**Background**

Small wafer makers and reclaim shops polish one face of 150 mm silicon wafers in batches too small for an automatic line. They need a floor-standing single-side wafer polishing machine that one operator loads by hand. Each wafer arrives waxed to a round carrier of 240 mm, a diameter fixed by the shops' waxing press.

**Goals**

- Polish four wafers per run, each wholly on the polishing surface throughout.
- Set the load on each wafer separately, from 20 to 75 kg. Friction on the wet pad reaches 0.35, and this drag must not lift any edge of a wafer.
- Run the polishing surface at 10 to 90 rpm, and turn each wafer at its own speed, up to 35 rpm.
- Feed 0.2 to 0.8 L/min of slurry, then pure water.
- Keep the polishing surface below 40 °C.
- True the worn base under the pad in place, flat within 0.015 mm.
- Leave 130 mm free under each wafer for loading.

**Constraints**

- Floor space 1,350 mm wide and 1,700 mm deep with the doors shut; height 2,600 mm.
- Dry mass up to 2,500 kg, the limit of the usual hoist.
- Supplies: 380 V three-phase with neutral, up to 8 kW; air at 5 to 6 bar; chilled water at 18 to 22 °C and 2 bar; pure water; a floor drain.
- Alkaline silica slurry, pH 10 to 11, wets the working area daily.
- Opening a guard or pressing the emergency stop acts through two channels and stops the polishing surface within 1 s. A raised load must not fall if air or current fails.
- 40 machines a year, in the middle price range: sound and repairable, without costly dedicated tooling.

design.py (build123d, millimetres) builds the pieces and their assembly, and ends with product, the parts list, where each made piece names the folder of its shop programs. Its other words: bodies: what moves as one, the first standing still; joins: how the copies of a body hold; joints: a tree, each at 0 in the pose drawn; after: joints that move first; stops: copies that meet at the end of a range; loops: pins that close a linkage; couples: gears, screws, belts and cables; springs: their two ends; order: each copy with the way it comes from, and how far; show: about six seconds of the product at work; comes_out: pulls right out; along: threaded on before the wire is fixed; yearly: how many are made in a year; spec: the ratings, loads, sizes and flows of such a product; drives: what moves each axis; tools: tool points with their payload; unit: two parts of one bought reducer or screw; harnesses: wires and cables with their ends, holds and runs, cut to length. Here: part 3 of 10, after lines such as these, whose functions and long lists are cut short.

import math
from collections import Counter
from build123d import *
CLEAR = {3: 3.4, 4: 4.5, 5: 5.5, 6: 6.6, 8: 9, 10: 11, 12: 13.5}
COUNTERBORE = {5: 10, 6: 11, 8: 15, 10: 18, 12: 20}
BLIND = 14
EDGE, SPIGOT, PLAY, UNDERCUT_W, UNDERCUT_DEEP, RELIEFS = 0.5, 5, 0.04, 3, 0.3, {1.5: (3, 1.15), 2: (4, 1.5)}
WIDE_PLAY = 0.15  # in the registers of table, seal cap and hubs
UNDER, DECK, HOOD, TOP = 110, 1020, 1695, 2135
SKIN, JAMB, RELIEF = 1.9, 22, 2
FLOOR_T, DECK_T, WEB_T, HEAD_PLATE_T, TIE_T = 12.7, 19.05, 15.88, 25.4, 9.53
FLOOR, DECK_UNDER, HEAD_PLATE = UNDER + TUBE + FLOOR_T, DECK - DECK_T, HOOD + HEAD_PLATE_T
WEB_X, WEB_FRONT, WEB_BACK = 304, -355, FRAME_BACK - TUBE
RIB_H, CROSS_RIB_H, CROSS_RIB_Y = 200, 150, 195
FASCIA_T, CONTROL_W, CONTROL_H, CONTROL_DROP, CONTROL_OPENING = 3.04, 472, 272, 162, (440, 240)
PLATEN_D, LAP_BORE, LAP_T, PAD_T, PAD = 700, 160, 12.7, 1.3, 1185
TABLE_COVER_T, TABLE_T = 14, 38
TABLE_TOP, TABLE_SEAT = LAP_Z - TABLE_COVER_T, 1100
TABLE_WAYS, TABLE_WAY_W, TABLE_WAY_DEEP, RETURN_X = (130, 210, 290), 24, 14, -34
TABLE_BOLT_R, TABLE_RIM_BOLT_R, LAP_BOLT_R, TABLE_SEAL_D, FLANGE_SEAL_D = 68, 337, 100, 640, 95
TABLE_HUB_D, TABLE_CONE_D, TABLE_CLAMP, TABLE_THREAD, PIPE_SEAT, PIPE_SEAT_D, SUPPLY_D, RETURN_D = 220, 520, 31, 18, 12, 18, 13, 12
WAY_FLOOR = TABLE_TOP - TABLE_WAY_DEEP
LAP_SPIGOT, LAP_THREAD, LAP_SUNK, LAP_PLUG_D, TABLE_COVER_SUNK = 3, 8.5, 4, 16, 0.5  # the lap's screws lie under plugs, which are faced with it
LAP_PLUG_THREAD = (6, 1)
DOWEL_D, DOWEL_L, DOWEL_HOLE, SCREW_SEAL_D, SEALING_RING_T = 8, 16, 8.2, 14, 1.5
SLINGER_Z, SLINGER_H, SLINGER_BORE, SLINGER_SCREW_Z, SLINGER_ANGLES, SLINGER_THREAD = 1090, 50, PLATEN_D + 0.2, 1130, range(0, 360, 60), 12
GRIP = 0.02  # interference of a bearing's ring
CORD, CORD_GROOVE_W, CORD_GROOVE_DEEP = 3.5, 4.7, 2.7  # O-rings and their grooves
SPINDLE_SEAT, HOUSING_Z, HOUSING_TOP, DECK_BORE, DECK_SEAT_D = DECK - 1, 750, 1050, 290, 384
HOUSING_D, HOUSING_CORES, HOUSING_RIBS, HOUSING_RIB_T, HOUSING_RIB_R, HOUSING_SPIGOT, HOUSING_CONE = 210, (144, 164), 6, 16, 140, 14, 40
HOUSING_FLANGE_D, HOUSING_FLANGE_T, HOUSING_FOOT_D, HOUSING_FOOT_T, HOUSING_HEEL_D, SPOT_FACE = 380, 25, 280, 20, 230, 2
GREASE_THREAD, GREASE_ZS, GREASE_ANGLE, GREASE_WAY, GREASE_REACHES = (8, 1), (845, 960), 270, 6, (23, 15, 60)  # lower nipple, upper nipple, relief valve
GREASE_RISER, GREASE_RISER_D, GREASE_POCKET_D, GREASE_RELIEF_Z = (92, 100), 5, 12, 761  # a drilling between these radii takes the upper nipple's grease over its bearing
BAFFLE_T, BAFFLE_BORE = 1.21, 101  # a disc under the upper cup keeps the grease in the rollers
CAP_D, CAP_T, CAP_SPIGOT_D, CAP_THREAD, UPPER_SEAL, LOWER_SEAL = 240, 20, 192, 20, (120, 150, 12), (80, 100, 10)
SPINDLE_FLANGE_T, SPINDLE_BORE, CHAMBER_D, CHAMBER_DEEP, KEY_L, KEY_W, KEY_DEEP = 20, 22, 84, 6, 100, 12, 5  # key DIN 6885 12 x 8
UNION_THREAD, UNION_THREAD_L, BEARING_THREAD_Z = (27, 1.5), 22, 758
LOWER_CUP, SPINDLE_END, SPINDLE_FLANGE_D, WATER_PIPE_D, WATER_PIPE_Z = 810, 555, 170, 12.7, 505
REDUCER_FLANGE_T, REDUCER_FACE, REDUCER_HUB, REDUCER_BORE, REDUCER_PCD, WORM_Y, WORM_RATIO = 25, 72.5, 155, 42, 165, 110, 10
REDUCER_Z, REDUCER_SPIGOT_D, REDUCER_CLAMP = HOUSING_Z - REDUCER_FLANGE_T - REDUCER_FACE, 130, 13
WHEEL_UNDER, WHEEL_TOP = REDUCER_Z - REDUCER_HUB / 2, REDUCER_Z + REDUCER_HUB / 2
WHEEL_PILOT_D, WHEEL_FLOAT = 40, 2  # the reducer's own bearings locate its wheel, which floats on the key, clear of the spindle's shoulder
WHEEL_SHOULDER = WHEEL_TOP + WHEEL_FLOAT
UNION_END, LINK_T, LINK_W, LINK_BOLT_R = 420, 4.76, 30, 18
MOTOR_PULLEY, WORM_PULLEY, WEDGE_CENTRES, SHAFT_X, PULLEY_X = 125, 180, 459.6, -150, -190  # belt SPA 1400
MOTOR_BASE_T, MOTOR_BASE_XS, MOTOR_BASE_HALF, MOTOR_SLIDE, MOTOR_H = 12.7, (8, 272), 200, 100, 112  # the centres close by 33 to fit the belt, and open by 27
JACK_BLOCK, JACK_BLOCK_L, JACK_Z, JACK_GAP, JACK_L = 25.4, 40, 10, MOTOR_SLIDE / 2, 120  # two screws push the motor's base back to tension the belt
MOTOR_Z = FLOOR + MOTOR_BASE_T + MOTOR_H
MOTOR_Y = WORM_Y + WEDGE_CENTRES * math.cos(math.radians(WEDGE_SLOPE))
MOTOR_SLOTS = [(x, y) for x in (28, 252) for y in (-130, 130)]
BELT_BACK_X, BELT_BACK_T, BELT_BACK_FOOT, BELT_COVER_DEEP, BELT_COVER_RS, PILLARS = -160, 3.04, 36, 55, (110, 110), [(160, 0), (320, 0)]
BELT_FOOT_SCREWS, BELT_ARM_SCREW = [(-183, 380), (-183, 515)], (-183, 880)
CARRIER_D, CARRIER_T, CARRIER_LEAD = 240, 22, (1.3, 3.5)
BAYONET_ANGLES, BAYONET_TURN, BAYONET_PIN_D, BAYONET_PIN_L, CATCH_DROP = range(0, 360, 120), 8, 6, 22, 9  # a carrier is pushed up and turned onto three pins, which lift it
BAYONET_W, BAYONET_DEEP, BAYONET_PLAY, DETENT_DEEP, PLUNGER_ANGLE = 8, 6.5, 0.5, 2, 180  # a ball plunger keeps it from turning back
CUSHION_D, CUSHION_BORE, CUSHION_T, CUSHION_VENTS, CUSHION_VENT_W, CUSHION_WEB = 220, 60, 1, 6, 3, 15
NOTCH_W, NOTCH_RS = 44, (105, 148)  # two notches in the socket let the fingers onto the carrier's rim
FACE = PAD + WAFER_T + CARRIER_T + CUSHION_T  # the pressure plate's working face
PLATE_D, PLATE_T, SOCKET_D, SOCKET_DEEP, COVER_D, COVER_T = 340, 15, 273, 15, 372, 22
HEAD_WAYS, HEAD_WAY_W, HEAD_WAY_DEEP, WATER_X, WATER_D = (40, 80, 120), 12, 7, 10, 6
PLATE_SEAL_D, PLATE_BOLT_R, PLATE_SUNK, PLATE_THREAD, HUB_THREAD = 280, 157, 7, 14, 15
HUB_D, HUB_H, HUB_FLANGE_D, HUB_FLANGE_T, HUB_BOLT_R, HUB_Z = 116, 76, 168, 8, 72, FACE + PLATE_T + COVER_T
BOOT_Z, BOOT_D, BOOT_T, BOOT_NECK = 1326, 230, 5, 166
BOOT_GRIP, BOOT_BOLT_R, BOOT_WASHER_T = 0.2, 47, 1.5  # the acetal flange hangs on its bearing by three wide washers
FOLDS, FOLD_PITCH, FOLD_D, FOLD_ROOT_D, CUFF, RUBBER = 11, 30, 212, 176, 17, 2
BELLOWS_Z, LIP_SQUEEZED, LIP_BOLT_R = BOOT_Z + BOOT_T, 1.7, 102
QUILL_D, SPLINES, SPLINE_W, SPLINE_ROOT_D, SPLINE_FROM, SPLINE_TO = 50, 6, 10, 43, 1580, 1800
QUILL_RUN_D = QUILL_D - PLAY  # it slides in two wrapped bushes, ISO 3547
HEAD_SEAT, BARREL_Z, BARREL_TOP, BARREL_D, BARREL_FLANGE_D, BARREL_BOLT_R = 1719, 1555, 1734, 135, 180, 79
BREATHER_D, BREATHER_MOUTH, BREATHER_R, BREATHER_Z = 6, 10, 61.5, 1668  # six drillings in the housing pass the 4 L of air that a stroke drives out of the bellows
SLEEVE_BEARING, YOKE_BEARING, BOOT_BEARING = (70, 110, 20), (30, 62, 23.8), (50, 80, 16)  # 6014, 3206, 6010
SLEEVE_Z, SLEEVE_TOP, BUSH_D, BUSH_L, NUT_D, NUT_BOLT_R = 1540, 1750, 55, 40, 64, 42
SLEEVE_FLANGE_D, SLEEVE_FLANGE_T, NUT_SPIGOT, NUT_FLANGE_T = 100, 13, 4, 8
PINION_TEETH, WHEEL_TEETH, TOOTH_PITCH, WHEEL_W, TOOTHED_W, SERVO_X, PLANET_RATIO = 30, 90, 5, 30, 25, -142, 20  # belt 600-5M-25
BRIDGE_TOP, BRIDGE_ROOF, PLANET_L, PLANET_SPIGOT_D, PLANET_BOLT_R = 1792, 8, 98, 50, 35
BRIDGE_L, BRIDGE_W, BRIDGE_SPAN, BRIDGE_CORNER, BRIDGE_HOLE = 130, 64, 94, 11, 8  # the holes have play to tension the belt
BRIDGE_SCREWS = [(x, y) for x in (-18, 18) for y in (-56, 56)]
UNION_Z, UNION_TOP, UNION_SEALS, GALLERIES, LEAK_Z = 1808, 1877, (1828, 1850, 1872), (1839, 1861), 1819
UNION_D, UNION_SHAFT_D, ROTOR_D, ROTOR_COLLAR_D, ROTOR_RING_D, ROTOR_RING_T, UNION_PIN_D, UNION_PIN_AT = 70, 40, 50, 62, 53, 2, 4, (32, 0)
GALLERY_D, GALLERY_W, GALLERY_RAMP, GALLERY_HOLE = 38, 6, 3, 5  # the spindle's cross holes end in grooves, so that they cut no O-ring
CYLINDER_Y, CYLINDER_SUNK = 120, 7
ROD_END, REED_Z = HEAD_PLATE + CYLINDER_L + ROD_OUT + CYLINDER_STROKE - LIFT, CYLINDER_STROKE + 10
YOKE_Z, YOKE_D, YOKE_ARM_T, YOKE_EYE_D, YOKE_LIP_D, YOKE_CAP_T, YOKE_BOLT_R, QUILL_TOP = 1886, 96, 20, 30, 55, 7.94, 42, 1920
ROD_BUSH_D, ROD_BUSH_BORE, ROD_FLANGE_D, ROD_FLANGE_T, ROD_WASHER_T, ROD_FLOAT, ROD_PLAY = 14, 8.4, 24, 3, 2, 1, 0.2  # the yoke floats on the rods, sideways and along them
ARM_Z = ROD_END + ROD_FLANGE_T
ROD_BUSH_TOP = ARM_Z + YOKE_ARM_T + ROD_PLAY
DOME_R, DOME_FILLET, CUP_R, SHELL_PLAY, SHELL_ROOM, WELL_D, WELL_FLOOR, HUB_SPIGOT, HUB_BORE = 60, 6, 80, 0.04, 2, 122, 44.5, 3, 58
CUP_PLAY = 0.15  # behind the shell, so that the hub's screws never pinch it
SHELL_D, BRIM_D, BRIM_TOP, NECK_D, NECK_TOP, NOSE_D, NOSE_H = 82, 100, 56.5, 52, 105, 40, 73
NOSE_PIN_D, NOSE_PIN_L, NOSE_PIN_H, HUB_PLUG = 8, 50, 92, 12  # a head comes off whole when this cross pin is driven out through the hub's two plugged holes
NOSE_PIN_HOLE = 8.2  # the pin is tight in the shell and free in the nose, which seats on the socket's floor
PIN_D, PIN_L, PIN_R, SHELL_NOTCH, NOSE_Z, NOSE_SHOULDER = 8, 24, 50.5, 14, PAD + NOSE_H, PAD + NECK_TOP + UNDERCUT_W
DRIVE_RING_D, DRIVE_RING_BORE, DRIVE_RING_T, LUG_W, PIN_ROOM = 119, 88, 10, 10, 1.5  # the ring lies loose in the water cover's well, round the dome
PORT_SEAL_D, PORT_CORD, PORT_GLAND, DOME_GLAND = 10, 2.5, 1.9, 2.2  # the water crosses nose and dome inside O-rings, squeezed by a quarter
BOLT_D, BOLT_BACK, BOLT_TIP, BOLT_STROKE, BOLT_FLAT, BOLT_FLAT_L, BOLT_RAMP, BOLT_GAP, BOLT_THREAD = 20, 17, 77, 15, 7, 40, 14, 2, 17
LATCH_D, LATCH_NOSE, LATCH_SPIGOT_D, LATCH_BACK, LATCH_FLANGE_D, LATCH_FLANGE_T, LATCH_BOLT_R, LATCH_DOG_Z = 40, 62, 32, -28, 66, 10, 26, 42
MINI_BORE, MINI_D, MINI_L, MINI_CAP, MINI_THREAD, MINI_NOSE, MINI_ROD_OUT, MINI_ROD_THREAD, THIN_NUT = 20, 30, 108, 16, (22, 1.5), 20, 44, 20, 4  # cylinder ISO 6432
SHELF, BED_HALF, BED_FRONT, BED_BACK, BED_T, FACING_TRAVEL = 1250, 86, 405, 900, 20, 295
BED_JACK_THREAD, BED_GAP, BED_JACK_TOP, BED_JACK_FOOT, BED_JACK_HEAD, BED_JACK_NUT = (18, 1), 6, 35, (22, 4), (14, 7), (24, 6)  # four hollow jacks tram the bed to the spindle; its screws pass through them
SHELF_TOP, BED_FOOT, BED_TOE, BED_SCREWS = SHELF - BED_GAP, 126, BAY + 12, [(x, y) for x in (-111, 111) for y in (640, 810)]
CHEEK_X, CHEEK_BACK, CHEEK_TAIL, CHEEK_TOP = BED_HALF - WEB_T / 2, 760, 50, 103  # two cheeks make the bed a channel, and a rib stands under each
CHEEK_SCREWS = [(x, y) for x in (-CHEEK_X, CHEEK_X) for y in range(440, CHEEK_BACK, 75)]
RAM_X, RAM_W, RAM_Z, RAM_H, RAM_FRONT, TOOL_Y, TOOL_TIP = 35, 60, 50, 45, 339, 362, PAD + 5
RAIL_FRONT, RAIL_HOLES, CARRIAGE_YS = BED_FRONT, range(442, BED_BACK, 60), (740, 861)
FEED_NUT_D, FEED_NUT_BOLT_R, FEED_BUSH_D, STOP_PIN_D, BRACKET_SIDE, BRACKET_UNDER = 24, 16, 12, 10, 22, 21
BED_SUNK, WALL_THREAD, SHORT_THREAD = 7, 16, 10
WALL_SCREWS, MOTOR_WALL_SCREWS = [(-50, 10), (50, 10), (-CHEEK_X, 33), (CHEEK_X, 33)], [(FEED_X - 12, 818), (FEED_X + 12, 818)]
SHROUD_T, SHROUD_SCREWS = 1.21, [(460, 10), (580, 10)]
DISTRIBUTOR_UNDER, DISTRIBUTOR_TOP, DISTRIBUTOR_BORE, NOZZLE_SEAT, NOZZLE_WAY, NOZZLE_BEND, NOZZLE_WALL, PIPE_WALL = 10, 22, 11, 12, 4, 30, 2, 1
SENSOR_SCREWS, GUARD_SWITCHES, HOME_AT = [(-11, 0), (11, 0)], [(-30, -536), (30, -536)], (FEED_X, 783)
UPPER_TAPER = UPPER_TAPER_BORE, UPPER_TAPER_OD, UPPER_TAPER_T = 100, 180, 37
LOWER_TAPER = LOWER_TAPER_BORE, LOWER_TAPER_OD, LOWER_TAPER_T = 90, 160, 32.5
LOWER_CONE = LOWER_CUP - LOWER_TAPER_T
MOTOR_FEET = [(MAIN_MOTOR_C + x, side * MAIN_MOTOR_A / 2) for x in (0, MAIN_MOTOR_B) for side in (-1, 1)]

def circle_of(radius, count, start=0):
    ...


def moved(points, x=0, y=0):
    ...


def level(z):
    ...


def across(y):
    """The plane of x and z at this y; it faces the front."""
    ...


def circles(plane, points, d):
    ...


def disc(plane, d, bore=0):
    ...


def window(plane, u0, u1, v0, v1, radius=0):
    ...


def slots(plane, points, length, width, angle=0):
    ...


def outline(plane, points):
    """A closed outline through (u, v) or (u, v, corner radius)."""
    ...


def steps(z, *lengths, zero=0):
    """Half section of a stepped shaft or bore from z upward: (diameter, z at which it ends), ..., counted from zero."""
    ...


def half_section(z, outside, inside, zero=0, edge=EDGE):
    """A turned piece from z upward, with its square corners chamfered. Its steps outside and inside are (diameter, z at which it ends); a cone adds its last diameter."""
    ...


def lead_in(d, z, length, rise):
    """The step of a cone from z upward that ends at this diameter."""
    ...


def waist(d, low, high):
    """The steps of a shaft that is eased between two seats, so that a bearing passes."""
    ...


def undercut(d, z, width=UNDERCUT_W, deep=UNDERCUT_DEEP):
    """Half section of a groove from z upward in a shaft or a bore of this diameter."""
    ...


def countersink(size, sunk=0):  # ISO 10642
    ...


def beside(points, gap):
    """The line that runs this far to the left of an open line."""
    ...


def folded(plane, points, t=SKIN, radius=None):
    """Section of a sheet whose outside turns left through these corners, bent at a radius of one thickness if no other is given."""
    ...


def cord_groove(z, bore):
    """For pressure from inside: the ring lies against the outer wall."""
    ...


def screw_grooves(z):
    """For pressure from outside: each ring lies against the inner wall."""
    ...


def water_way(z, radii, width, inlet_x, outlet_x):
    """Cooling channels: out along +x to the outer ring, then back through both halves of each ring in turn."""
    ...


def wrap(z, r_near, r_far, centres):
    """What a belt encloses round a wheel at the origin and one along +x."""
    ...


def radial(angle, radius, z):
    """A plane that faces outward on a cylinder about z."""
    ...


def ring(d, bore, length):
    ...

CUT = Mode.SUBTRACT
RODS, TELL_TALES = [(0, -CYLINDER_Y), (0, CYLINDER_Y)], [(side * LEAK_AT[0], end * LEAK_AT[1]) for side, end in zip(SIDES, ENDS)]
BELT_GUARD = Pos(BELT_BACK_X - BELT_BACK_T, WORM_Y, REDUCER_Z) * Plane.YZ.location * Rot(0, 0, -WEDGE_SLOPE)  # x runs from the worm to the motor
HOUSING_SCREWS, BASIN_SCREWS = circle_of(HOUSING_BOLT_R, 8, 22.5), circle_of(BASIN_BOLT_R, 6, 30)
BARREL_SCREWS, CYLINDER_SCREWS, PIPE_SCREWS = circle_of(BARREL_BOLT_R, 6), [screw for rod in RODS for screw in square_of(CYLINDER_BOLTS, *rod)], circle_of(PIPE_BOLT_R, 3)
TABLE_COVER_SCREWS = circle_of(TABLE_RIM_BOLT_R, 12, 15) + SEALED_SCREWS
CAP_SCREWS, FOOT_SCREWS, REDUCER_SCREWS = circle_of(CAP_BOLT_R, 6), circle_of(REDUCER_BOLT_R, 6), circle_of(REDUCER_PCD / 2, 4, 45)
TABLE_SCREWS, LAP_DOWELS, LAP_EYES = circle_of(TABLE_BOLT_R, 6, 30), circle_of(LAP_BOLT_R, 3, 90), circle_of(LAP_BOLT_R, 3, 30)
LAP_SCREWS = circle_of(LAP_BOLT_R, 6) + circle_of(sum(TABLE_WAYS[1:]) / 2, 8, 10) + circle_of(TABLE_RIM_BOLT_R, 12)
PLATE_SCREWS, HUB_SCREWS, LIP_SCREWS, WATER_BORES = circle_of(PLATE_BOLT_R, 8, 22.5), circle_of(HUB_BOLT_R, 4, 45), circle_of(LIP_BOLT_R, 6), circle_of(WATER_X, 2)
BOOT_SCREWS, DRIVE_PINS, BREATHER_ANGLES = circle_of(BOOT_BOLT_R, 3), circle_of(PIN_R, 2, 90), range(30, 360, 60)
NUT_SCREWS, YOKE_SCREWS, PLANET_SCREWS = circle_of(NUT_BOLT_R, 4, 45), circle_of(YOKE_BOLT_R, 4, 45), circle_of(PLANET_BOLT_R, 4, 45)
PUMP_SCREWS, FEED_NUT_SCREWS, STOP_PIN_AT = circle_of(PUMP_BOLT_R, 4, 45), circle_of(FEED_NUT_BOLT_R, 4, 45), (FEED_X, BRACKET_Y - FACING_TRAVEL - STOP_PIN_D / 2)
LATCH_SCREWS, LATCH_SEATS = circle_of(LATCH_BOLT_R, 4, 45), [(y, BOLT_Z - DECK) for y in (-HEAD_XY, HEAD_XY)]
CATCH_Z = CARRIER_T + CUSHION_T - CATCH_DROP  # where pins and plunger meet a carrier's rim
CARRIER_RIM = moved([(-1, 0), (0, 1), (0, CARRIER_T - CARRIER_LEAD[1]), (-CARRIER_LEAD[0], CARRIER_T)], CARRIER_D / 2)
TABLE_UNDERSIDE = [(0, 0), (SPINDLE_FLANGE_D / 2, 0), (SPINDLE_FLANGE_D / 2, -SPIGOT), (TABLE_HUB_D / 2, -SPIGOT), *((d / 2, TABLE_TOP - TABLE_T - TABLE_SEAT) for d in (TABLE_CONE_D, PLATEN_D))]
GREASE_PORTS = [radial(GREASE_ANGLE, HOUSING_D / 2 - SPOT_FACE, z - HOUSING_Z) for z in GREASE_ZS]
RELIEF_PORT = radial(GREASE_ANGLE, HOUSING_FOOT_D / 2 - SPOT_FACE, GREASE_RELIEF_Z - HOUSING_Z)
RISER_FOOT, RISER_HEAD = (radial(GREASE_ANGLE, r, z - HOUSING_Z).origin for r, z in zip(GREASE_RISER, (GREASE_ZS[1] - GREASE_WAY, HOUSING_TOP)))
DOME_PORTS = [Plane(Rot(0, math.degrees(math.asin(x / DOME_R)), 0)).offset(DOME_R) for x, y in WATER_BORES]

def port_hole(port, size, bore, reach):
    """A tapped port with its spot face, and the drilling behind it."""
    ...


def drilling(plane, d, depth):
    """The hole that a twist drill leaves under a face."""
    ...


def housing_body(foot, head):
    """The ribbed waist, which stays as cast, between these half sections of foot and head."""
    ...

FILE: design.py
def make_spindle_housing():
    seat, top, flange = SPINDLE_SEAT - HOUSING_Z, HOUSING_TOP - HOUSING_Z, HOUSING_FLANGE_D / 2
    body = housing_body([(0, 0), (HOUSING_FOOT_D / 2, 0), (HOUSING_FOOT_D / 2, HOUSING_FOOT_T), (HOUSING_HEEL_D / 2, HOUSING_FOOT_T), (HOUSING_HEEL_D / 2, HOUSING_FOOT_T + SPOT_FACE)],
                        [((DECK_BORE - PLAY) / 2, seat), (flange, seat), (flange, seat + HOUSING_FLANGE_T), (CAP_D / 2, seat + HOUSING_FLANGE_T, 3), (CAP_D / 2, top), (0, top)])
    with BuildPart() as housing:
        add(body)
        revolve(steps(HOUSING_Z, (LOWER_TAPER_OD - 2 * GRIP, LOWER_CUP), (HOUSING_CORES[0], LOWER_CUP + HOUSING_FOOT_T), (HOUSING_CORES[1], HOUSING_TOP - UPPER_TAPER_T - BAFFLE_T),
                      (UPPER_TAPER_OD - 2 * GRIP, HOUSING_TOP - SPIGOT - 1), (CAP_SPIGOT_D, HOUSING_TOP), zero=HOUSING_Z), Axis.Z, mode=CUT)
        extrude(circles(level(seat), HOUSING_SCREWS, CLEAR[12]), HOUSING_FLANGE_T, mode=CUT)
        extrude(circles(level(top), CAP_SCREWS, 8), -CAP_THREAD, mode=CUT)
        extrude(circles(Plane.XY, FOOT_SCREWS, CLEAR[10]), HOUSING_FOOT_T, mode=CUT)
        add([port_hole(port, GREASE_THREAD, GREASE_WAY, reach) for port, reach in zip((*GREASE_PORTS, RELIEF_PORT), GREASE_REACHES)], mode=CUT)
        extrude(disc(Plane(RISER_FOOT, z_dir=RISER_HEAD - RISER_FOOT), GREASE_RISER_D), (RISER_HEAD - RISER_FOOT).length, mode=CUT)
        extrude(disc(Plane(RISER_HEAD), GREASE_POCKET_D), -SPIGOT - 1, mode=CUT)  # it opens under the seal cap's spigot
    return housing.part


def make_grease_baffle():
    return ring(UPPER_TAPER_OD - 0.3, BAFFLE_BORE, BAFFLE_T)


def make_main_spindle():
    """The cooling water rises in a pipe, and returns round it through the bore."""
    lower, upper, flange = LOWER_TAPER_BORE, UPPER_TAPER_BORE, TABLE_SEAT - SPINDLE_FLANGE_T
    upper_seat = HOUSING_TOP - UPPER_TAPER_T - 6
    outside = [lead_in(WHEEL_PILOT_D, SPINDLE_END, 1.5, 1.5), (WHEEL_PILOT_D, WHEEL_UNDER), (REDUCER_BORE - GRIP, WHEEL_SHOULDER),
               lead_in(LOWER_SEAL[0], WHEEL_SHOULDER, 5, 2), (LOWER_SEAL[0], BEARING_THREAD_Z), lead_in(lower, BEARING_THREAD_Z, 2, 2), (lower, LOWER_CONE), (lower + GRIP, LOWER_CUP + 5),
               (upper - 4, upper_seat), lead_in(upper + GRIP, upper_seat, 3, 1), (upper + GRIP, HOUSING_TOP),
               lead_in(UPPER_SEAL[0], HOUSING_TOP, 5, 2), (UPPER_SEAL[0], flange), (SPINDLE_FLANGE_D - WIDE_PLAY, TABLE_SEAT)]
    with BuildPart() as spindle:
        revolve(half_section(SPINDLE_END, outside, [(0, TABLE_SEAT - CHAMBER_DEEP), (CHAMBER_D, TABLE_SEAT)], TABLE_SEAT), Axis.Z)
        for d, shoulder in ((REDUCER_BORE, WHEEL_SHOULDER), (LOWER_SEAL[0], BEARING_THREAD_Z), (lower, LOWER_CUP + 5), (upper, HOUSING_TOP), (UPPER_SEAL[0], flange)):
            revolve(undercut(d, shoulder - UNDERCUT_W - TABLE_SEAT), Axis.Z, mode=CUT)
        revolve(undercut(lower, LOWER_CONE - TABLE_SEAT, *RELIEFS[2]), Axis.Z, mode=CUT)
        revolve(steps(SPINDLE_END, (UNION_THREAD[0], SPINDLE_END + UNION_THREAD_L), (SPINDLE_BORE, TABLE_SEAT), zero=TABLE_SEAT), Axis.Z, mode=CUT)
        extrude(cord_groove(0, FLANGE_SEAL_D), -CORD_GROOVE_DEEP, mode=CUT)
        extrude(circles(Plane.XY, TABLE_SCREWS, 12), -SPINDLE_FLANGE_T, mode=CUT)
        extrude(slots(radial(90, REDUCER_BORE / 2 - KEY_DEEP, REDUCER_Z - TABLE_SEAT), [(0, 0)], KEY_L, KEY_W, 90), KEY_W, mode=CUT)
    return spindle.part


def make_seal_cap():
    shaft, seal, width = UPPER_SEAL
    with BuildPart() as cap:
        revolve(half_section(-SPIGOT, [(CAP_SPIGOT_D - WIDE_PLAY, 0), (CAP_D, CAP_T)], [(UPPER_TAPER_OD, 3), (shaft + 10, CAP_T - width), (seal, CAP_T - 1.5), (seal, CAP_T, seal + 1)]), Axis.Z)
        extrude(circles(Plane.XY, CAP_SCREWS, CLEAR[8]), CAP_T, mode=CUT)
    return cap.part


def make_reducer_flange():
    top, (shaft, seal, width) = REDUCER_FLANGE_T + SPIGOT, LOWER_SEAL
    with BuildPart() as flange:
        revolve(half_section(0, [(HOUSING_FOOT_D, REDUCER_FLANGE_T), (LOWER_TAPER_OD - 2 * GRIP - PLAY, top)],
                             [(REDUCER_SPIGOT_D, SPIGOT), (shaft + 6, top - width), (seal, top - 1.5), (seal, top, seal + 1)]), Axis.Z)
        extrude(circles(Plane.XY, FOOT_SCREWS, 10), top, mode=CUT)
        extrude(circles(Plane.XY, REDUCER_SCREWS, CLEAR[10]), top, mode=CUT)
        extrude(circles(level(REDUCER_CLAMP), REDUCER_SCREWS, COUNTERBORE[10]), top, mode=CUT)
    return flange.part


def make_water_pipe():
    return ring(WATER_PIPE_D, WATER_PIPE_D - 2 * PIPE_WALL, WAY_FLOOR - WATER_PIPE_Z)


def make_pipe_collar():
    """The water pipe hangs by it on a shoulder in the table, where the supply's pressure seats it."""
    with BuildPart() as collar:
        revolve(half_section(0, [(PIPE_SEAT_D + 2 * GRIP, PIPE_SEAT)], [(0, PIPE_SEAT)]), Axis.Z)
        extrude(disc(Plane.XY, WATER_PIPE_D), PIPE_SEAT, mode=CUT)
    return collar.part


def make_union_link():
    with BuildPart() as link:
        extrude(window(Plane.XY, -LINK_W, REDUCER_PCD / 2 + LINK_BOLT_R, -LINK_W / 2, LINK_W / 2, 8), -LINK_T)
        extrude(circles(Plane.XY, circle_of(LINK_BOLT_R, 2), CLEAR[6]), -LINK_T, mode=CUT)
        extrude(slots(Plane.XY, [(REDUCER_PCD / 2, 0)], CLEAR[10] + 5, CLEAR[10]), -LINK_T, mode=CUT)
    return link.part


def make_table():
    top = TABLE_TOP - TABLE_SEAT
    with BuildPart() as table:
        revolve(outline(Plane.XZ, [*TABLE_UNDERSIDE, (PLATEN_D / 2, top), (0, top)]), Axis.Z)
        extrude(water_way(top, TABLE_WAYS, TABLE_WAY_W, 0, RETURN_X), -TABLE_WAY_DEEP, mode=CUT)
        for groove in (cord_groove(top, TABLE_SEAL_D), *screw_grooves(top)):
            extrude(groove, -CORD_GROOVE_DEEP, mode=CUT)
        revolve(steps(TABLE_SEAT, (SUPPLY_D, WAY_FLOOR - PIPE_SEAT), (PIPE_SEAT_D, TABLE_TOP), zero=TABLE_SEAT), Axis.Z, mode=CUT)
        extrude(circles(Plane.XY, [(RETURN_X, 0)], RETURN_D), top, mode=CUT)
        extrude(circles(Plane.XY, TABLE_SCREWS, CLEAR[12]), top, mode=CUT)
        extrude(circles(level(TABLE_CLAMP), TABLE_SCREWS, COUNTERBORE[12]), top, mode=CUT)
        extrude(circles(level(top), TABLE_COVER_SCREWS, 8), -TABLE_THREAD, mode=CUT)
        for angle in SLINGER_ANGLES:
            extrude(disc(radial(angle, PLATEN_D / 2, SLINGER_SCREW_Z - TABLE_SEAT), 5), -SLINGER_THREAD, mode=CUT)
    return table.part


def make_table_cover():
    with BuildPart() as cover:
        revolve(steps(0, (PLATEN_D, TABLE_COVER_T), (LAP_BORE - 0.1, TABLE_COVER_T + LAP_SPIGOT)), Axis.Z)
        extrude(circles(level(TABLE_COVER_T), LAP_SCREWS, 6), -LAP_THREAD, mode=CUT)
        extrude(circles(level(TABLE_COVER_T), LAP_DOWELS, DOWEL_D - GRIP), -DOWEL_L / 2, mode=CUT)
        with Locations(*[(x, y, TABLE_COVER_T) for x, y in TABLE_COVER_SCREWS]):
            CounterSinkHole(CLEAR[8] / 2, countersink(8, TABLE_COVER_SUNK) / 2, TABLE_COVER_T, 90)
    return cover.part


def make_lap_plate():
    with BuildPart() as plate:
        extrude(disc(Plane.XY, PLATEN_D, LAP_BORE), LAP_T)
        extrude(circles(Plane.XY, LAP_DOWELS, DOWEL_HOLE), LAP_T, mode=CUT)  # three dowels drive it
        extrude(circles(Plane.XY, LAP_EYES, 8), LAP_T, mode=CUT)  # for eye bolts, which also jack it off the table
        extrude(circles(level(LAP_T), LAP_SCREWS, LAP_PLUG_D), -LAP_SUNK, mode=CUT)
        with Locations(*[(x, y, LAP_T - LAP_SUNK) for x, y in LAP_SCREWS]):
            CounterSinkHole(CLEAR[6] / 2, countersink(6) / 2, LAP_T, 90)
    return plate.part


def make_lap_plug():
    """A key reaches the screw through its M6 hole, and a jacking screw there draws it out. The hole is stopped with mounting wax."""
    d = LAP_PLUG_D + GRIP
    with BuildPart() as plug:
        revolve(half_section(0, [lead_in(d, 0, 1, 0.3), (d, LAP_SUNK)], [(0, LAP_SUNK)], edge=0), Axis.Z)
        extrude(disc(Plane.XY, LAP_PLUG_THREAD[0]), LAP_SUNK, mode=CUT)
    return plug.part


def make_lap_centre():
    """It fills the lap's bore under the pad. It is lifted out for facing, and skimmed to match."""
    with BuildPart() as centre:
        extrude(disc(Plane.XY, LAP_BORE - 1), LAP_T - LAP_SPIGOT)
        extrude(disc(Plane.XY, 8), LAP_T, mode=CUT)  # for an eye bolt
    return centre.part


def make_polishing_pad():
    """A whole disc: its adhesive film keeps the slurry off the lap's face and out of its bore."""
    return ring(PLATEN_D, 0, PAD_T)


def make_slinger():
    with BuildPart() as slinger:
        extrude(disc(Plane.XY, SLINGER_BORE + 2 * SKIN, SLINGER_BORE), SLINGER_H)
        for angle in SLINGER_ANGLES:
            extrude(disc(radial(angle, SLINGER_BORE / 2 + SKIN, SLINGER_SCREW_Z - SLINGER_Z), CLEAR[5]), -2 * SKIN, mode=CUT)
    return slinger.part


def make_motor_base():
    with BuildPart() as base:
        extrude(window(Plane.XY, *MOTOR_BASE_XS, -MOTOR_BASE_HALF, MOTOR_BASE_HALF, 10), MOTOR_BASE_T)
        extrude(circles(Plane.XY, MOTOR_FEET, 10), MOTOR_BASE_T, mode=CUT)
        extrude(slots(Plane.XY, MOTOR_SLOTS, MOTOR_SLIDE + CLEAR[12], CLEAR[12], 90), MOTOR_BASE_T, mode=CUT)  # to tension the belt
    return base.part


def make_jack_block():
    with BuildPart() as block:
        extrude(window(Plane.XZ, -JACK_BLOCK_L / 2, JACK_BLOCK_L / 2, 0, JACK_BLOCK), JACK_BLOCK)
        extrude(circles(Plane.XZ, [(0, JACK_Z)], 12), JACK_BLOCK, mode=CUT)
    return block.part


def make_belt_guard_back():
    """It stands on the floor plate, and its arm is screwed to the rear cross rib."""
    t, rib, arm = BELT_BACK_T, CROSS_RIB_Y + WEB_T / 2, BELT_ARM_SCREW[1]
    toe, heel, reach = BELT_FOOT_SCREWS[0][1] - 30, BELT_FOOT_SCREWS[1][1] + 30, BELT_COVER_RS[0] + 5
    edge = [(toe, FLOOR + 2 * t), (heel, FLOOR + 2 * t), (heel, MOTOR_Z + 40, 20), (rib + 60, REDUCER_Z + 10, 20), (rib + 60, arm + 20, 5), (rib + 2 * t, arm + 20), (rib + 2 * t, REDUCER_Z + reach, 10),
            (WORM_Y - reach, REDUCER_Z + reach, 100), (WORM_Y - reach, REDUCER_Z - 50, 40), (toe, MOTOR_Z - 62, 20)]
    with BuildPart() as back:
        extrude(outline(Plane.YZ, [(y, z - FLOOR, *corner) for y, z, *corner in edge]), -t)
        extrude(folded(across(heel), [(-BELT_BACK_FOOT, 0), (0, 0), (0, 20)], t), heel - toe)
        extrude(folded(level(arm - FLOOR), [(-BELT_BACK_FOOT, rib), (0, rib), (0, rib + 20)], t), 20, both=True)
        extrude(circles(Plane.YZ, [(WORM_Y, REDUCER_Z - FLOOR)], 40), -t, mode=CUT)
        extrude(slots(Plane.YZ, [(MOTOR_Y, MOTOR_Z - FLOOR)], MOTOR_SLIDE + 40, 40), -t, mode=CUT)  # the motor slides to tension the belt
        extrude(circles(Plane(Pos(-BELT_BACK_X, 0, -FLOOR) * BELT_GUARD), PILLARS, CLEAR[6]), t, mode=CUT)
        extrude(circles(Plane.XY, moved(BELT_FOOT_SCREWS, -BELT_BACK_X), CLEAR[8]), t, mode=CUT)
        extrude(slots(across(rib), moved([BELT_ARM_SCREW], -BELT_BACK_X, -FLOOR), 15, CLEAR[8], 90), -t, mode=CUT)
    return back.part


def make_belt_guard_band():
    with BuildPart() as band:
        extrude(wrap(0, *BELT_COVER_RS, WEDGE_CENTRES), -BELT_COVER_DEEP)
        extrude(wrap(0, *(r - SKIN for r in BELT_COVER_RS), WEDGE_CENTRES), -BELT_COVER_DEEP, mode=CUT)
    return band.part


def make_belt_guard_face():
    with BuildPart() as face:
        extrude(wrap(0, *BELT_COVER_RS, WEDGE_CENTRES), -SKIN)
        extrude(circles(Plane.XY, PILLARS, CLEAR[6]), -SKIN, mode=CUT)
        extrude(slots(Plane.XY, [(x, 0) for x in range(192, 289, 12)], 150, 5, 90), -SKIN, mode=CUT)  # air, and a view of the belt
    return face.part


# Heads


def bayonet_slots():
    """Each has its way in, its groove, which ends where the turning head drives the pin, and a notch for the plunger."""
    rim, top = CARRIER_D / 2, CATCH_Z + BAYONET_PIN_D / 2 + BAYONET_PLAY
    root, beyond, floor = rim - BAYONET_DEEP, rim + DETENT_DEEP, level(top - BAYONET_W)
    past = math.degrees((BAYONET_PIN_D / 2 + BAYONET_PLAY) / root)
    with BuildPart() as slot:
        revolve(Rot(0, 0, -BAYONET_TURN) * window(Plane.XZ, root, beyond, top - BAYONET_W, top, 1), Axis.Z, BAYONET_TURN + past)
        extrude(Rot(0, 0, -BAYONET_TURN) * window(floor, root - BAYONET_PLAY, beyond + 1, -BAYONET_W / 2, BAYONET_W / 2, 2), CARRIER_T)
    with BuildPart() as notch:
        extrude(Rot(0, 0, PLUNGER_ANGLE) * outline(floor, [(rim - DETENT_DEEP, 0, 1), (beyond, -2 * DETENT_DEEP), (beyond, 2 * DETENT_DEEP)]), CARRIER_T)
    return [Rot(0, 0, angle) * cut.part for angle in BAYONET_ANGLES for cut in (slot, notch)]


def make_carrier():
    cuts = bayonet_slots()
    with BuildPart() as carrier:
        revolve(outline(Plane.XZ, [(0, 0), *CARRIER_RIM, (0, CARRIER_T)]), Axis.Z)
        add(cuts, mode=CUT)
    return carrier.part


def make_cushion_ring():
    """It spreads the load and leads the carrier's heat to the cooled plate. Its vents, one of them to the bore, let a wet carrier go."""
    with BuildPart() as cushion:
        with BuildSketch():
            add(disc(Plane.XY, CUSHION_D, CUSHION_BORE))
            with PolarLocations((CUSHION_D + CUSHION_BORE) / 2 + CUSHION_WEB, CUSHION_VENTS):
                SlotOverall(CUSHION_D, CUSHION_VENT_W, mode=CUT)
            Rectangle(CUSHION_D, CUSHION_VENT_W, align=(Align.MIN, Align.CENTER), mode=CUT)
        extrude(amount=CUSHION_T)
    return cushion.part


def finger_notches():
    return [Rot(0, 0, angle) * window(Plane.XY, *NOTCH_RS, -NOTCH_W / 2, NOTCH_W / 2, 10) for angle in (90, 270)]

def make_pressure_plate():
    with BuildPart() as plate:
        revolve(half_section(-SOCKET_DEEP, [(SOCKET_D, 0), (PLATE_D, PLATE_T)], [(CARRIER_D + 1, 0), (0, PLATE_T)], edge=1), Axis.Z)
        extrude(water_way(PLATE_T, HEAD_WAYS, HEAD_WAY_W, WATER_X, -WATER_X), -HEAD_WAY_DEEP, mode=CUT)
        for notch in finger_notches():
            extrude(notch, -SOCKET_DEEP, mode=CUT)
        extrude(cord_groove(PLATE_T, PLATE_SEAL_D), -CORD_GROOVE_DEEP, mode=CUT)
        extrude(circles(Plane.XY, PLATE_SCREWS, CLEAR[6]), PLATE_T, mode=CUT)
        extrude(circles(Plane.XY, PLATE_SCREWS, COUNTERBORE[6]), PLATE_SUNK, mode=CUT)
        for angle, d in ((PLUNGER_ANGLE, 8), *((angle, BAYONET_PIN_D - GRIP) for angle in BAYONET_ANGLES)):
            extrude(disc(radial(angle, SOCKET_D / 2, -CATCH_DROP), d), (CARRIER_D - SOCKET_D) / 2, mode=CUT)  # ball plunger and bayonet pins
    return plate.part


def ball_slice(radius, d, low, high):
    """Half section of what a ball about the origin has inside this diameter, between two heights."""
    with BuildSketch(Plane.XZ) as sketch:
        add(window(Plane.XY, 0, d / 2, low, high))
        Circle(radius, mode=Mode.INTERSECT)
    return sketch.sketch


def make_water_cover():
    zero = FACE + PLATE_T
    centre = Pos(0, 0, PAD - zero)
    with BuildPart() as cover:
        revolve(half_section(zero, [(COVER_D, HUB_Z)], [(0, HUB_Z)], zero, edge=1.5), Axis.Z)
        extrude(centre * disc(level(WELL_FLOOR), WELL_D), COVER_T, mode=CUT)
        revolve(centre * ball_slice(DOME_R, WELL_D, WELL_FLOOR, CUP_R), Axis.Z)
        fillet(cover.faces().filter_by(GeomType.SPHERE)[0].edges().sort_by(Axis.Z)[0], DOME_FILLET)
        for port in DOME_PORTS:
            extrude(centre * disc(port, PORT_SEAL_D + 2 * PORT_CORD), DOME_GLAND, both=True, mode=CUT)
        extrude(circles(Plane.XY, WATER_BORES, WATER_D), COVER_T, mode=CUT)
        extrude(circles(Plane.XY, PLATE_SCREWS, 6), PLATE_THREAD, mode=CUT)
        extrude(circles(level(COVER_T), HUB_SCREWS, 12), -HUB_THREAD, mode=CUT)
    return cover.part


def make_drive_ring():
    """It slides along the shell's lugs one way and along the hub's pins the other, so that both pins are loaded alike."""
    lug, pin = BRIM_D / 2 + 2 * SHELL_ROOM, PIN_R + PIN_D / 2 + PIN_ROOM
    with BuildPart() as floating:
        extrude(disc(Plane.XY, DRIVE_RING_D, DRIVE_RING_BORE), DRIVE_RING_T)
        extrude(window(Plane.XY, -lug, lug, -SHELL_NOTCH / 2, SHELL_NOTCH / 2, 2), DRIVE_RING_T, mode=CUT)
        extrude(window(Plane.XY, -PIN_D / 2 - 0.1, PIN_D / 2 + 0.1, -pin, pin, 2), DRIVE_RING_T, mode=CUT)
    return floating.part


def make_gimbal_shell():
    """It is coated with PTFE. Its hollow presses on the dome, its back lifts the hub, and the two lugs of its brim turn the drive ring."""
    under = WELL_FLOOR + SHELL_ROOM
    with BuildPart() as shell:
        extrude(disc(level(under), SHELL_D), BRIM_TOP - under)
        extrude(window(level(under), -BRIM_D / 2, BRIM_D / 2, -LUG_W / 2, LUG_W / 2), BRIM_TOP - under)
        revolve(ball_slice(CUP_R - CUP_PLAY, SHELL_D, BRIM_TOP, NECK_TOP), Axis.Z)
        revolve(half_section(BRIM_TOP, [(NECK_D, NECK_TOP)], [(0, NECK_TOP)]), Axis.Z)
        revolve(ball_slice(DOME_R + SHELL_PLAY, BRIM_D, WELL_FLOOR, NECK_TOP), Axis.Z, mode=CUT)
        extrude(disc(level(NOSE_H), NOSE_D), NECK_TOP - NOSE_H, mode=CUT)
        extrude(circles(level(NOSE_H), WATER_BORES, PORT_SEAL_D + 2 * PORT_CORD), -PORT_GLAND, mode=CUT)
        extrude(circles(Plane.XY, WATER_BORES, GALLERY_HOLE), NOSE_H, mode=CUT)
        extrude(circles(Plane.XZ, [(0, NOSE_PIN_H)], NOSE_PIN_D - GRIP), NECK_D, both=True, mode=CUT)
    return shell.part


def make_hub():
    """It caps the gimbal's shell and carries the two drive pins."""
    top = HUB_Z + HUB_H
    outside = [(WELL_D - WIDE_PLAY, HUB_Z), (HUB_FLANGE_D, HUB_Z + HUB_FLANGE_T), (HUB_D, top)]
    with BuildPart() as hub:
        revolve(half_section(HUB_Z - HUB_SPIGOT, outside, [(WELL_D - 2 * HUB_SPIGOT, HUB_Z), (HUB_BORE, top)], HUB_Z, edge=1), Axis.Z)
        revolve(Pos(0, 0, PAD - HUB_Z) * ball_slice(CUP_R, SHELL_D + 2 * SHELL_ROOM, BRIM_TOP, top - PAD), Axis.Z, mode=CUT)
        extrude(circles(Plane.XY, HUB_SCREWS, CLEAR[12]), HUB_FLANGE_T, mode=CUT)
        extrude(circles(Plane.XY, DRIVE_PINS, PIN_D - GRIP), PIN_L / 2 + 1, mode=CUT)
        extrude(circles(Plane.XZ, [(0, PAD + NOSE_PIN_H - HUB_Z)], HUB_PLUG), HUB_D, both=True, mode=CUT)
    return hub.part


def make_bellows_flange():
    top, (_, seat, width) = BOOT_T + CUFF, BOOT_BEARING
    with BuildPart() as flange:
        revolve(half_section(0, [(BOOT_D, BOOT_T), (BOOT_NECK, top)], [(QUILL_D + 1, top - width - 2), (seat - 8, top - width), (seat - BOOT_GRIP, top)]), Axis.Z)
        extrude(circles(level(top), BOOT_SCREWS, 5), -BLIND, mode=CUT)
        extrude(circles(Plane.XY, LIP_SCREWS, CLEAR[4]), BOOT_T, mode=CUT)
    return flange.part


def bellows_inside():
    height = HOOD - BELLOWS_Z
    folds = [((FOLD_ROOT_D, FOLD_D)[k % 2] / 2 - 1.5 * RUBBER, CUFF + 3 + k * FOLD_PITCH / 2) for k in range(1, 2 * FOLDS)]
    return [(BOOT_NECK / 2, 0), (BOOT_NECK / 2, CUFF), *folds, (BARREL_D / 2, height - CUFF), (BARREL_D / 2, height)]


def make_bellows():
    inside = bellows_inside()
    with BuildPart() as bellows:
        revolve(outline(Plane.XZ, inside + beside(inside, -RUBBER)[::-1]), Axis.Z)
        extrude(disc(Plane.XY, BOOT_D, BOOT_NECK), RUBBER)
        extrude(circles(Plane.XY, LIP_SCREWS, CLEAR[4]), RUBBER, mode=CUT)
    return bellows.part


def make_bellows_ring():
    with BuildPart() as backing:
        extrude(disc(Plane.XY, BOOT_D, FOLD_ROOT_D), FASCIA_T)
        extrude(circles(Plane.XY, LIP_SCREWS, 4), FASCIA_T, mode=CUT)
    return backing.part


def gallery(z):
    """The steps of the head spindle up to the end of the groove at this height."""
    low, high = z - GALLERY_W / 2, z + GALLERY_W / 2
    return (UNION_SHAFT_D, low - GALLERY_RAMP), (UNION_SHAFT_D, low, GALLERY_D), (GALLERY_D, high), (GALLERY_D, high + GALLERY_RAMP, UNION_SHAFT_D)


def make_head_spindle():
    (neck, _, width), boot, nose = YOKE_BEARING, BOOT_Z + BOOT_T + CUFF, NOSE_D - PLAY
    outside = [lead_in(nose, NOSE_Z, 3, 1), (nose, NOSE_SHOULDER), (QUILL_RUN_D, boot - BOOT_BEARING[2]), (QUILL_D + GRIP, boot), (QUILL_RUN_D, SPLINE_TO), *gallery(GALLERIES[0]), *gallery(GALLERIES[1]),
               (UNION_SHAFT_D, YOKE_Z - GALLERY_RAMP), (UNION_SHAFT_D, YOKE_Z, GALLERY_D), (neck + GRIP, YOKE_Z + width), (neck, QUILL_TOP - 1.2), (neck, QUILL_TOP, neck - 2.4)]
    with BuildPart() as spindle:
        revolve(half_section(NOSE_Z, outside, [(0, QUILL_TOP)], NOSE_Z), Axis.Z)
        for d, z in ((nose, NOSE_SHOULDER - UNDERCUT_W), (UNION_SHAFT_D, SPLINE_TO), (neck, YOKE_Z)):
            revolve(undercut(d, z - NOSE_Z), Axis.Z, mode=CUT)
        revolve(undercut(neck, YOKE_Z + width - RELIEFS[1.5][0] - NOSE_Z, *RELIEFS[1.5]), Axis.Z, mode=CUT)
        for k in range(SPLINES):
            extrude(slots(radial(30 + 360 * k / SPLINES, SPLINE_ROOT_D / 2, (SPLINE_FROM + SPLINE_TO) / 2 - NOSE_Z), [(0, 0)], SPLINE_TO - SPLINE_FROM + SPLINE_W, SPLINE_W, 90), SPLINE_W, mode=CUT)
        for angle, at, z in zip((0, 180), WATER_BORES, GALLERIES):  # water down one bore and up the other
            extrude(circles(Plane.XY, [at], WATER_D), z + GALLERY_HOLE - NOSE_Z, mode=CUT)
            extrude(disc(radial(angle, WATER_X, z - NOSE_Z), GALLERY_HOLE), UNION_SHAFT_D / 2, mode=CUT)
        extrude(circles(Plane.XZ, [(0, NOSE_PIN_H - NOSE_H)], NOSE_PIN_HOLE), NOSE_D, both=True, mode=CUT)
    return spindle.part


def make_head_housing():
    d, w = SLEEVE_BEARING[1:]
    with BuildPart() as housing:
        revolve(half_section(BARREL_Z, [lead_in(BARREL_D - PLAY, BARREL_Z, 4, 2), (BARREL_D - PLAY, HEAD_SEAT), (BARREL_FLANGE_D, BARREL_TOP)],
                             [(d - GRIP, BARREL_Z + w), (d - 10, BARREL_TOP - w), (d - GRIP, BARREL_TOP)], BARREL_Z), Axis.Z)
        for z in (w - UNDERCUT_W, BARREL_TOP - w - BARREL_Z):
            revolve(undercut(d, z), Axis.Z, mode=CUT)
        extrude(circles(level(HEAD_SEAT - BARREL_Z), BARREL_SCREWS, CLEAR[8]), BARREL_TOP - HEAD_SEAT, mode=CUT)
        for angle in BREATHER_ANGLES:
            extrude(circles(level(BREATHER_Z - BARREL_Z), circle_of(BREATHER_R, 1, angle), BREATHER_D), BARREL_TOP - BREATHER_Z, mode=CUT)
            add(drilling(radial(angle, BARREL_D / 2, BREATHER_Z - BARREL_Z), BREATHER_MOUTH, BREATHER_MOUTH), mode=CUT)
    return housing.part


def make_drive_sleeve():
    d, _, w = SLEEVE_BEARING
    outside = [lead_in(d, SLEEVE_Z, 1.5, 1.5), (d, BARREL_Z), *waist(d + GRIP, BARREL_Z + w, BARREL_TOP - w), (d + GRIP, BARREL_TOP), (d + 8, SLEEVE_TOP - SLEEVE_FLANGE_T), (SLEEVE_FLANGE_D, SLEEVE_TOP)]
    inside = [(BUSH_D, SLEEVE_Z + BUSH_L), (QUILL_D + 2, SLEEVE_TOP - SPIGOT - BUSH_L), (BUSH_D, SLEEVE_TOP - SPIGOT), (NUT_D, SLEEVE_TOP)]
    with BuildPart() as sleeve:
        revolve(half_section(SLEEVE_Z, outside, inside, SLEEVE_Z), Axis.Z)
        for seat, z in ((d, BARREL_TOP - UNDERCUT_W), (BUSH_D, SLEEVE_Z + BUSH_L - UNDERCUT_W), (BUSH_D, SLEEVE_TOP - SPIGOT - BUSH_L)):
            revolve(undercut(seat, z - SLEEVE_Z), Axis.Z, mode=CUT)
        revolve(undercut(d, BARREL_Z - SLEEVE_Z, *RELIEFS[2]), Axis.Z, mode=CUT)
        extrude(circles(level(SLEEVE_TOP - SLEEVE_Z), NUT_SCREWS, 6), -SLEEVE_FLANGE_T, mode=CUT)
    return sleeve.part


def splined_bore(z):
    with BuildSketch(level(z)) as sketch:
        Circle(QUILL_D / 2 + 0.5)
        with PolarLocations(SPLINE_ROOT_D / 2 + 0.5, SPLINES, 30):
            Rectangle(SPLINE_W, SPLINE_W - 0.1, align=(Align.MIN, Align.CENTER), mode=CUT)
        fillet(sketch.vertices().filter_by(lambda corner: Vector(corner).length > QUILL_D / 2), 0.3)
    return sketch.sketch


def make_spline_nut():
    top = WHEEL_W + NUT_FLANGE_T
    with BuildPart() as nut:
        revolve(half_section(-NUT_SPIGOT, [(NUT_D - PLAY, WHEEL_W), (SLEEVE_FLANGE_D, top)], [(0, top)]), Axis.Z)
        extrude(splined_bore(-NUT_SPIGOT), NUT_SPIGOT + top, mode=CUT)
        extrude(circles(level(WHEEL_W), NUT_SCREWS, CLEAR[6]), NUT_FLANGE_T, mode=CUT)
    return nut.part


def make_motor_bridge():
    height, end, leg = BRIDGE_TOP - HEAD_PLATE, BRIDGE_L / 2, BRIDGE_SPAN / 2
    arch = [(-leg, 0), (-leg, height - BRIDGE_ROOF, BRIDGE_CORNER), (leg, height - BRIDGE_ROOF, BRIDGE_CORNER), (leg, 0)]
    with BuildPart() as bridge:
        extrude(outline(Plane.YZ, [(-end, 0), *arch, (end, 0), (end, height), (-end, height)]), BRIDGE_W / 2, both=True)
        extrude(disc(level(height), PLANET_SPIGOT_D), -BRIDGE_ROOF, mode=CUT)
        extrude(circles(level(height), PLANET_SCREWS, 5), -BRIDGE_ROOF, mode=CUT)
        extrude(circles(Plane.XY, BRIDGE_SCREWS, BRIDGE_HOLE), height, mode=CUT)
    return bridge.part


def yoke_arms(z):
    with BuildSketch(level(z)) as sketch:
        for angle in (90, 270):
            add(Rot(0, 0, angle) * wrap(0, YOKE_D / 2, YOKE_EYE_D / 2, CYLINDER_Y))
    return sketch.sketch


def make_yoke():
    """A cylinder pulls on each arm, so that their force lies in the spindle's axis. Its lip presses the bearing down."""
    d, w = YOKE_BEARING[1:]
    arm = ARM_Z - YOKE_Z
    with BuildPart() as yoke:
        extrude(disc(Plane.XY, YOKE_D), arm)
        extrude(yoke_arms(arm), YOKE_ARM_T)
        revolve(steps(0, (d + GRIP, w), (YOKE_LIP_D, arm + YOKE_ARM_T)), Axis.Z, mode=CUT)
        extrude(circles(level(arm), RODS, ROD_BUSH_D + 2 * ROD_FLOAT), YOKE_ARM_T, mode=CUT)
        extrude(circles(Plane.XY, YOKE_SCREWS, 5), BLIND, mode=CUT)
    return yoke.part


def make_yoke_cap():
    """It lifts the bearing, and holds the union's pin loosely."""
    with BuildPart() as cap:
        extrude(disc(Plane.XY, YOKE_D, YOKE_LIP_D), YOKE_CAP_T)
        extrude(circles(Plane.XY, [*YOKE_SCREWS, UNION_PIN_AT], CLEAR[5]), YOKE_CAP_T, mode=CUT)
    return cap.part


def make_rod_bush():
    with BuildPart() as bush:
        revolve(half_section(ROD_END, [(ROD_FLANGE_D, ARM_Z), (ROD_BUSH_D, ROD_BUSH_TOP)], [(0, ROD_BUSH_TOP)], ROD_END), Axis.Z)
        extrude(disc(Plane.XY, ROD_BUSH_BORE), ROD_BUSH_TOP - ROD_END, mode=CUT)
    return bush.part


def make_latch_guide():
    outside = [(LATCH_SPIGOT_D - WIDE_PLAY, 0), (LATCH_FLANGE_D, LATCH_FLANGE_T), (LATCH_D, LATCH_NOSE)]
    with BuildPart() as guide:
        revolve(half_section(LATCH_BACK, outside, [(0, LATCH_NOSE)]), Axis.Z)
        revolve(steps(LATCH_BACK, (MINI_THREAD[0], LATCH_BACK + MINI_NOSE + 2 * MINI_THREAD[1]), (MINI_THREAD[0] - MINI_THREAD[1], 0), (BOLT_D, LATCH_NOSE)), Axis.Z, mode=CUT)
        extrude(circles(Plane.XY, LATCH_SCREWS, CLEAR[6]), LATCH_FLANGE_T, mode=CUT)
        extrude(disc(radial(90, 0, LATCH_DOG_Z), 6), LATCH_D / 2, mode=CUT)
    return guide.part


def make_latch_bolt():
    """The yoke's cap comes down on its flat, where a dog point keeps it from turning. A rising yoke pushes it back by its ramp."""
    r = BOLT_D / 2
    with BuildPart() as bolt:
        revolve(half_section(BOLT_BACK, [(BOLT_D - 2 * PLAY, BOLT_TIP)], [(0, BOLT_TIP)]), Axis.Z)
        extrude(window(level(BOLT_TIP), -r, r, BOLT_FLAT, r), -BOLT_FLAT_L, mode=CUT)
        extrude(outline(Plane.YZ, [(-r, BOLT_TIP), (BOLT_RAMP - r, BOLT_TIP), (-r, BOLT_TIP - BOLT_RAMP)]), r, both=True, mode=CUT)
        extrude(disc(level(BOLT_BACK), 8), BOLT_THREAD, mode=CUT)
    return bolt.part


# Facing unit


def make_facing_bed():
    under, top = (Plane((0, -BED_FRONT, z)) for z in (0, BED_T))
    right = [(BED_HALF, BED_FRONT), (BED_HALF, BED_TOE, 10), (BED_FOOT, BED_TOE), (BED_FOOT, WEB_BACK), (BED_HALF, WEB_BACK, 10), (BED_HALF, BED_BACK)]
    with BuildPart() as bed:
        extrude(outline(under, right + [(-p[0], *p[1:]) for p in right[::-1]]), BED_T)
        extrude(circles(under, [(RAM_X, y) for y in RAIL_HOLES], 5), BED_T, mode=CUT)
        extrude(circles(under, BED_SCREWS, BED_JACK_THREAD[0]), BED_T, mode=CUT)
        extrude(circles(under, MOTOR_WALL_SCREWS + CHEEK_SCREWS, CLEAR[6]), BED_T, mode=CUT)
        extrude(circles(under, MOTOR_WALL_SCREWS + CHEEK_SCREWS, COUNTERBORE[6]), BED_SUNK, mode=CUT)
        extrude(circles(under, [STOP_PIN_AT], STOP_PIN_D - GRIP), BED_T, mode=CUT)
        extrude(circles(top, moved(SENSOR_SCREWS, *HOME_AT), 4), -SHORT_THREAD, mode=CUT)
        extrude(circles(Plane.XZ, WALL_SCREWS[:2], 6), -WALL_THREAD, mode=CUT)
        for side in (-1, 1):
            extrude(circles(Plane.YZ.offset(side * BED_HALF), moved(SHROUD_SCREWS, -BED_FRONT), 4), -SHORT_THREAD * side, mode=CUT)
    return bed.part


def make_facing_cheek():
    edge = [(BED_FRONT, BED_T), (CHEEK_BACK, BED_T), (CHEEK_BACK, CHEEK_TAIL), (CHEEK_BACK + CHEEK_TAIL - CHEEK_TOP, CHEEK_TOP), (BED_FRONT, CHEEK_TOP)]
    with BuildPart() as cheek:
        extrude(outline(Plane.YZ, moved(edge, -BED_FRONT)), WEB_T / 2, both=True)
        extrude(circles(level(BED_T), [(0, y - BED_FRONT) for x, y in CHEEK_SCREWS if x > 0], 6), BLIND, mode=CUT)
        extrude(circles(Plane.XZ, moved(WALL_SCREWS[3:], -CHEEK_X), 6), -WALL_THREAD, mode=CUT)
    return cheek.part
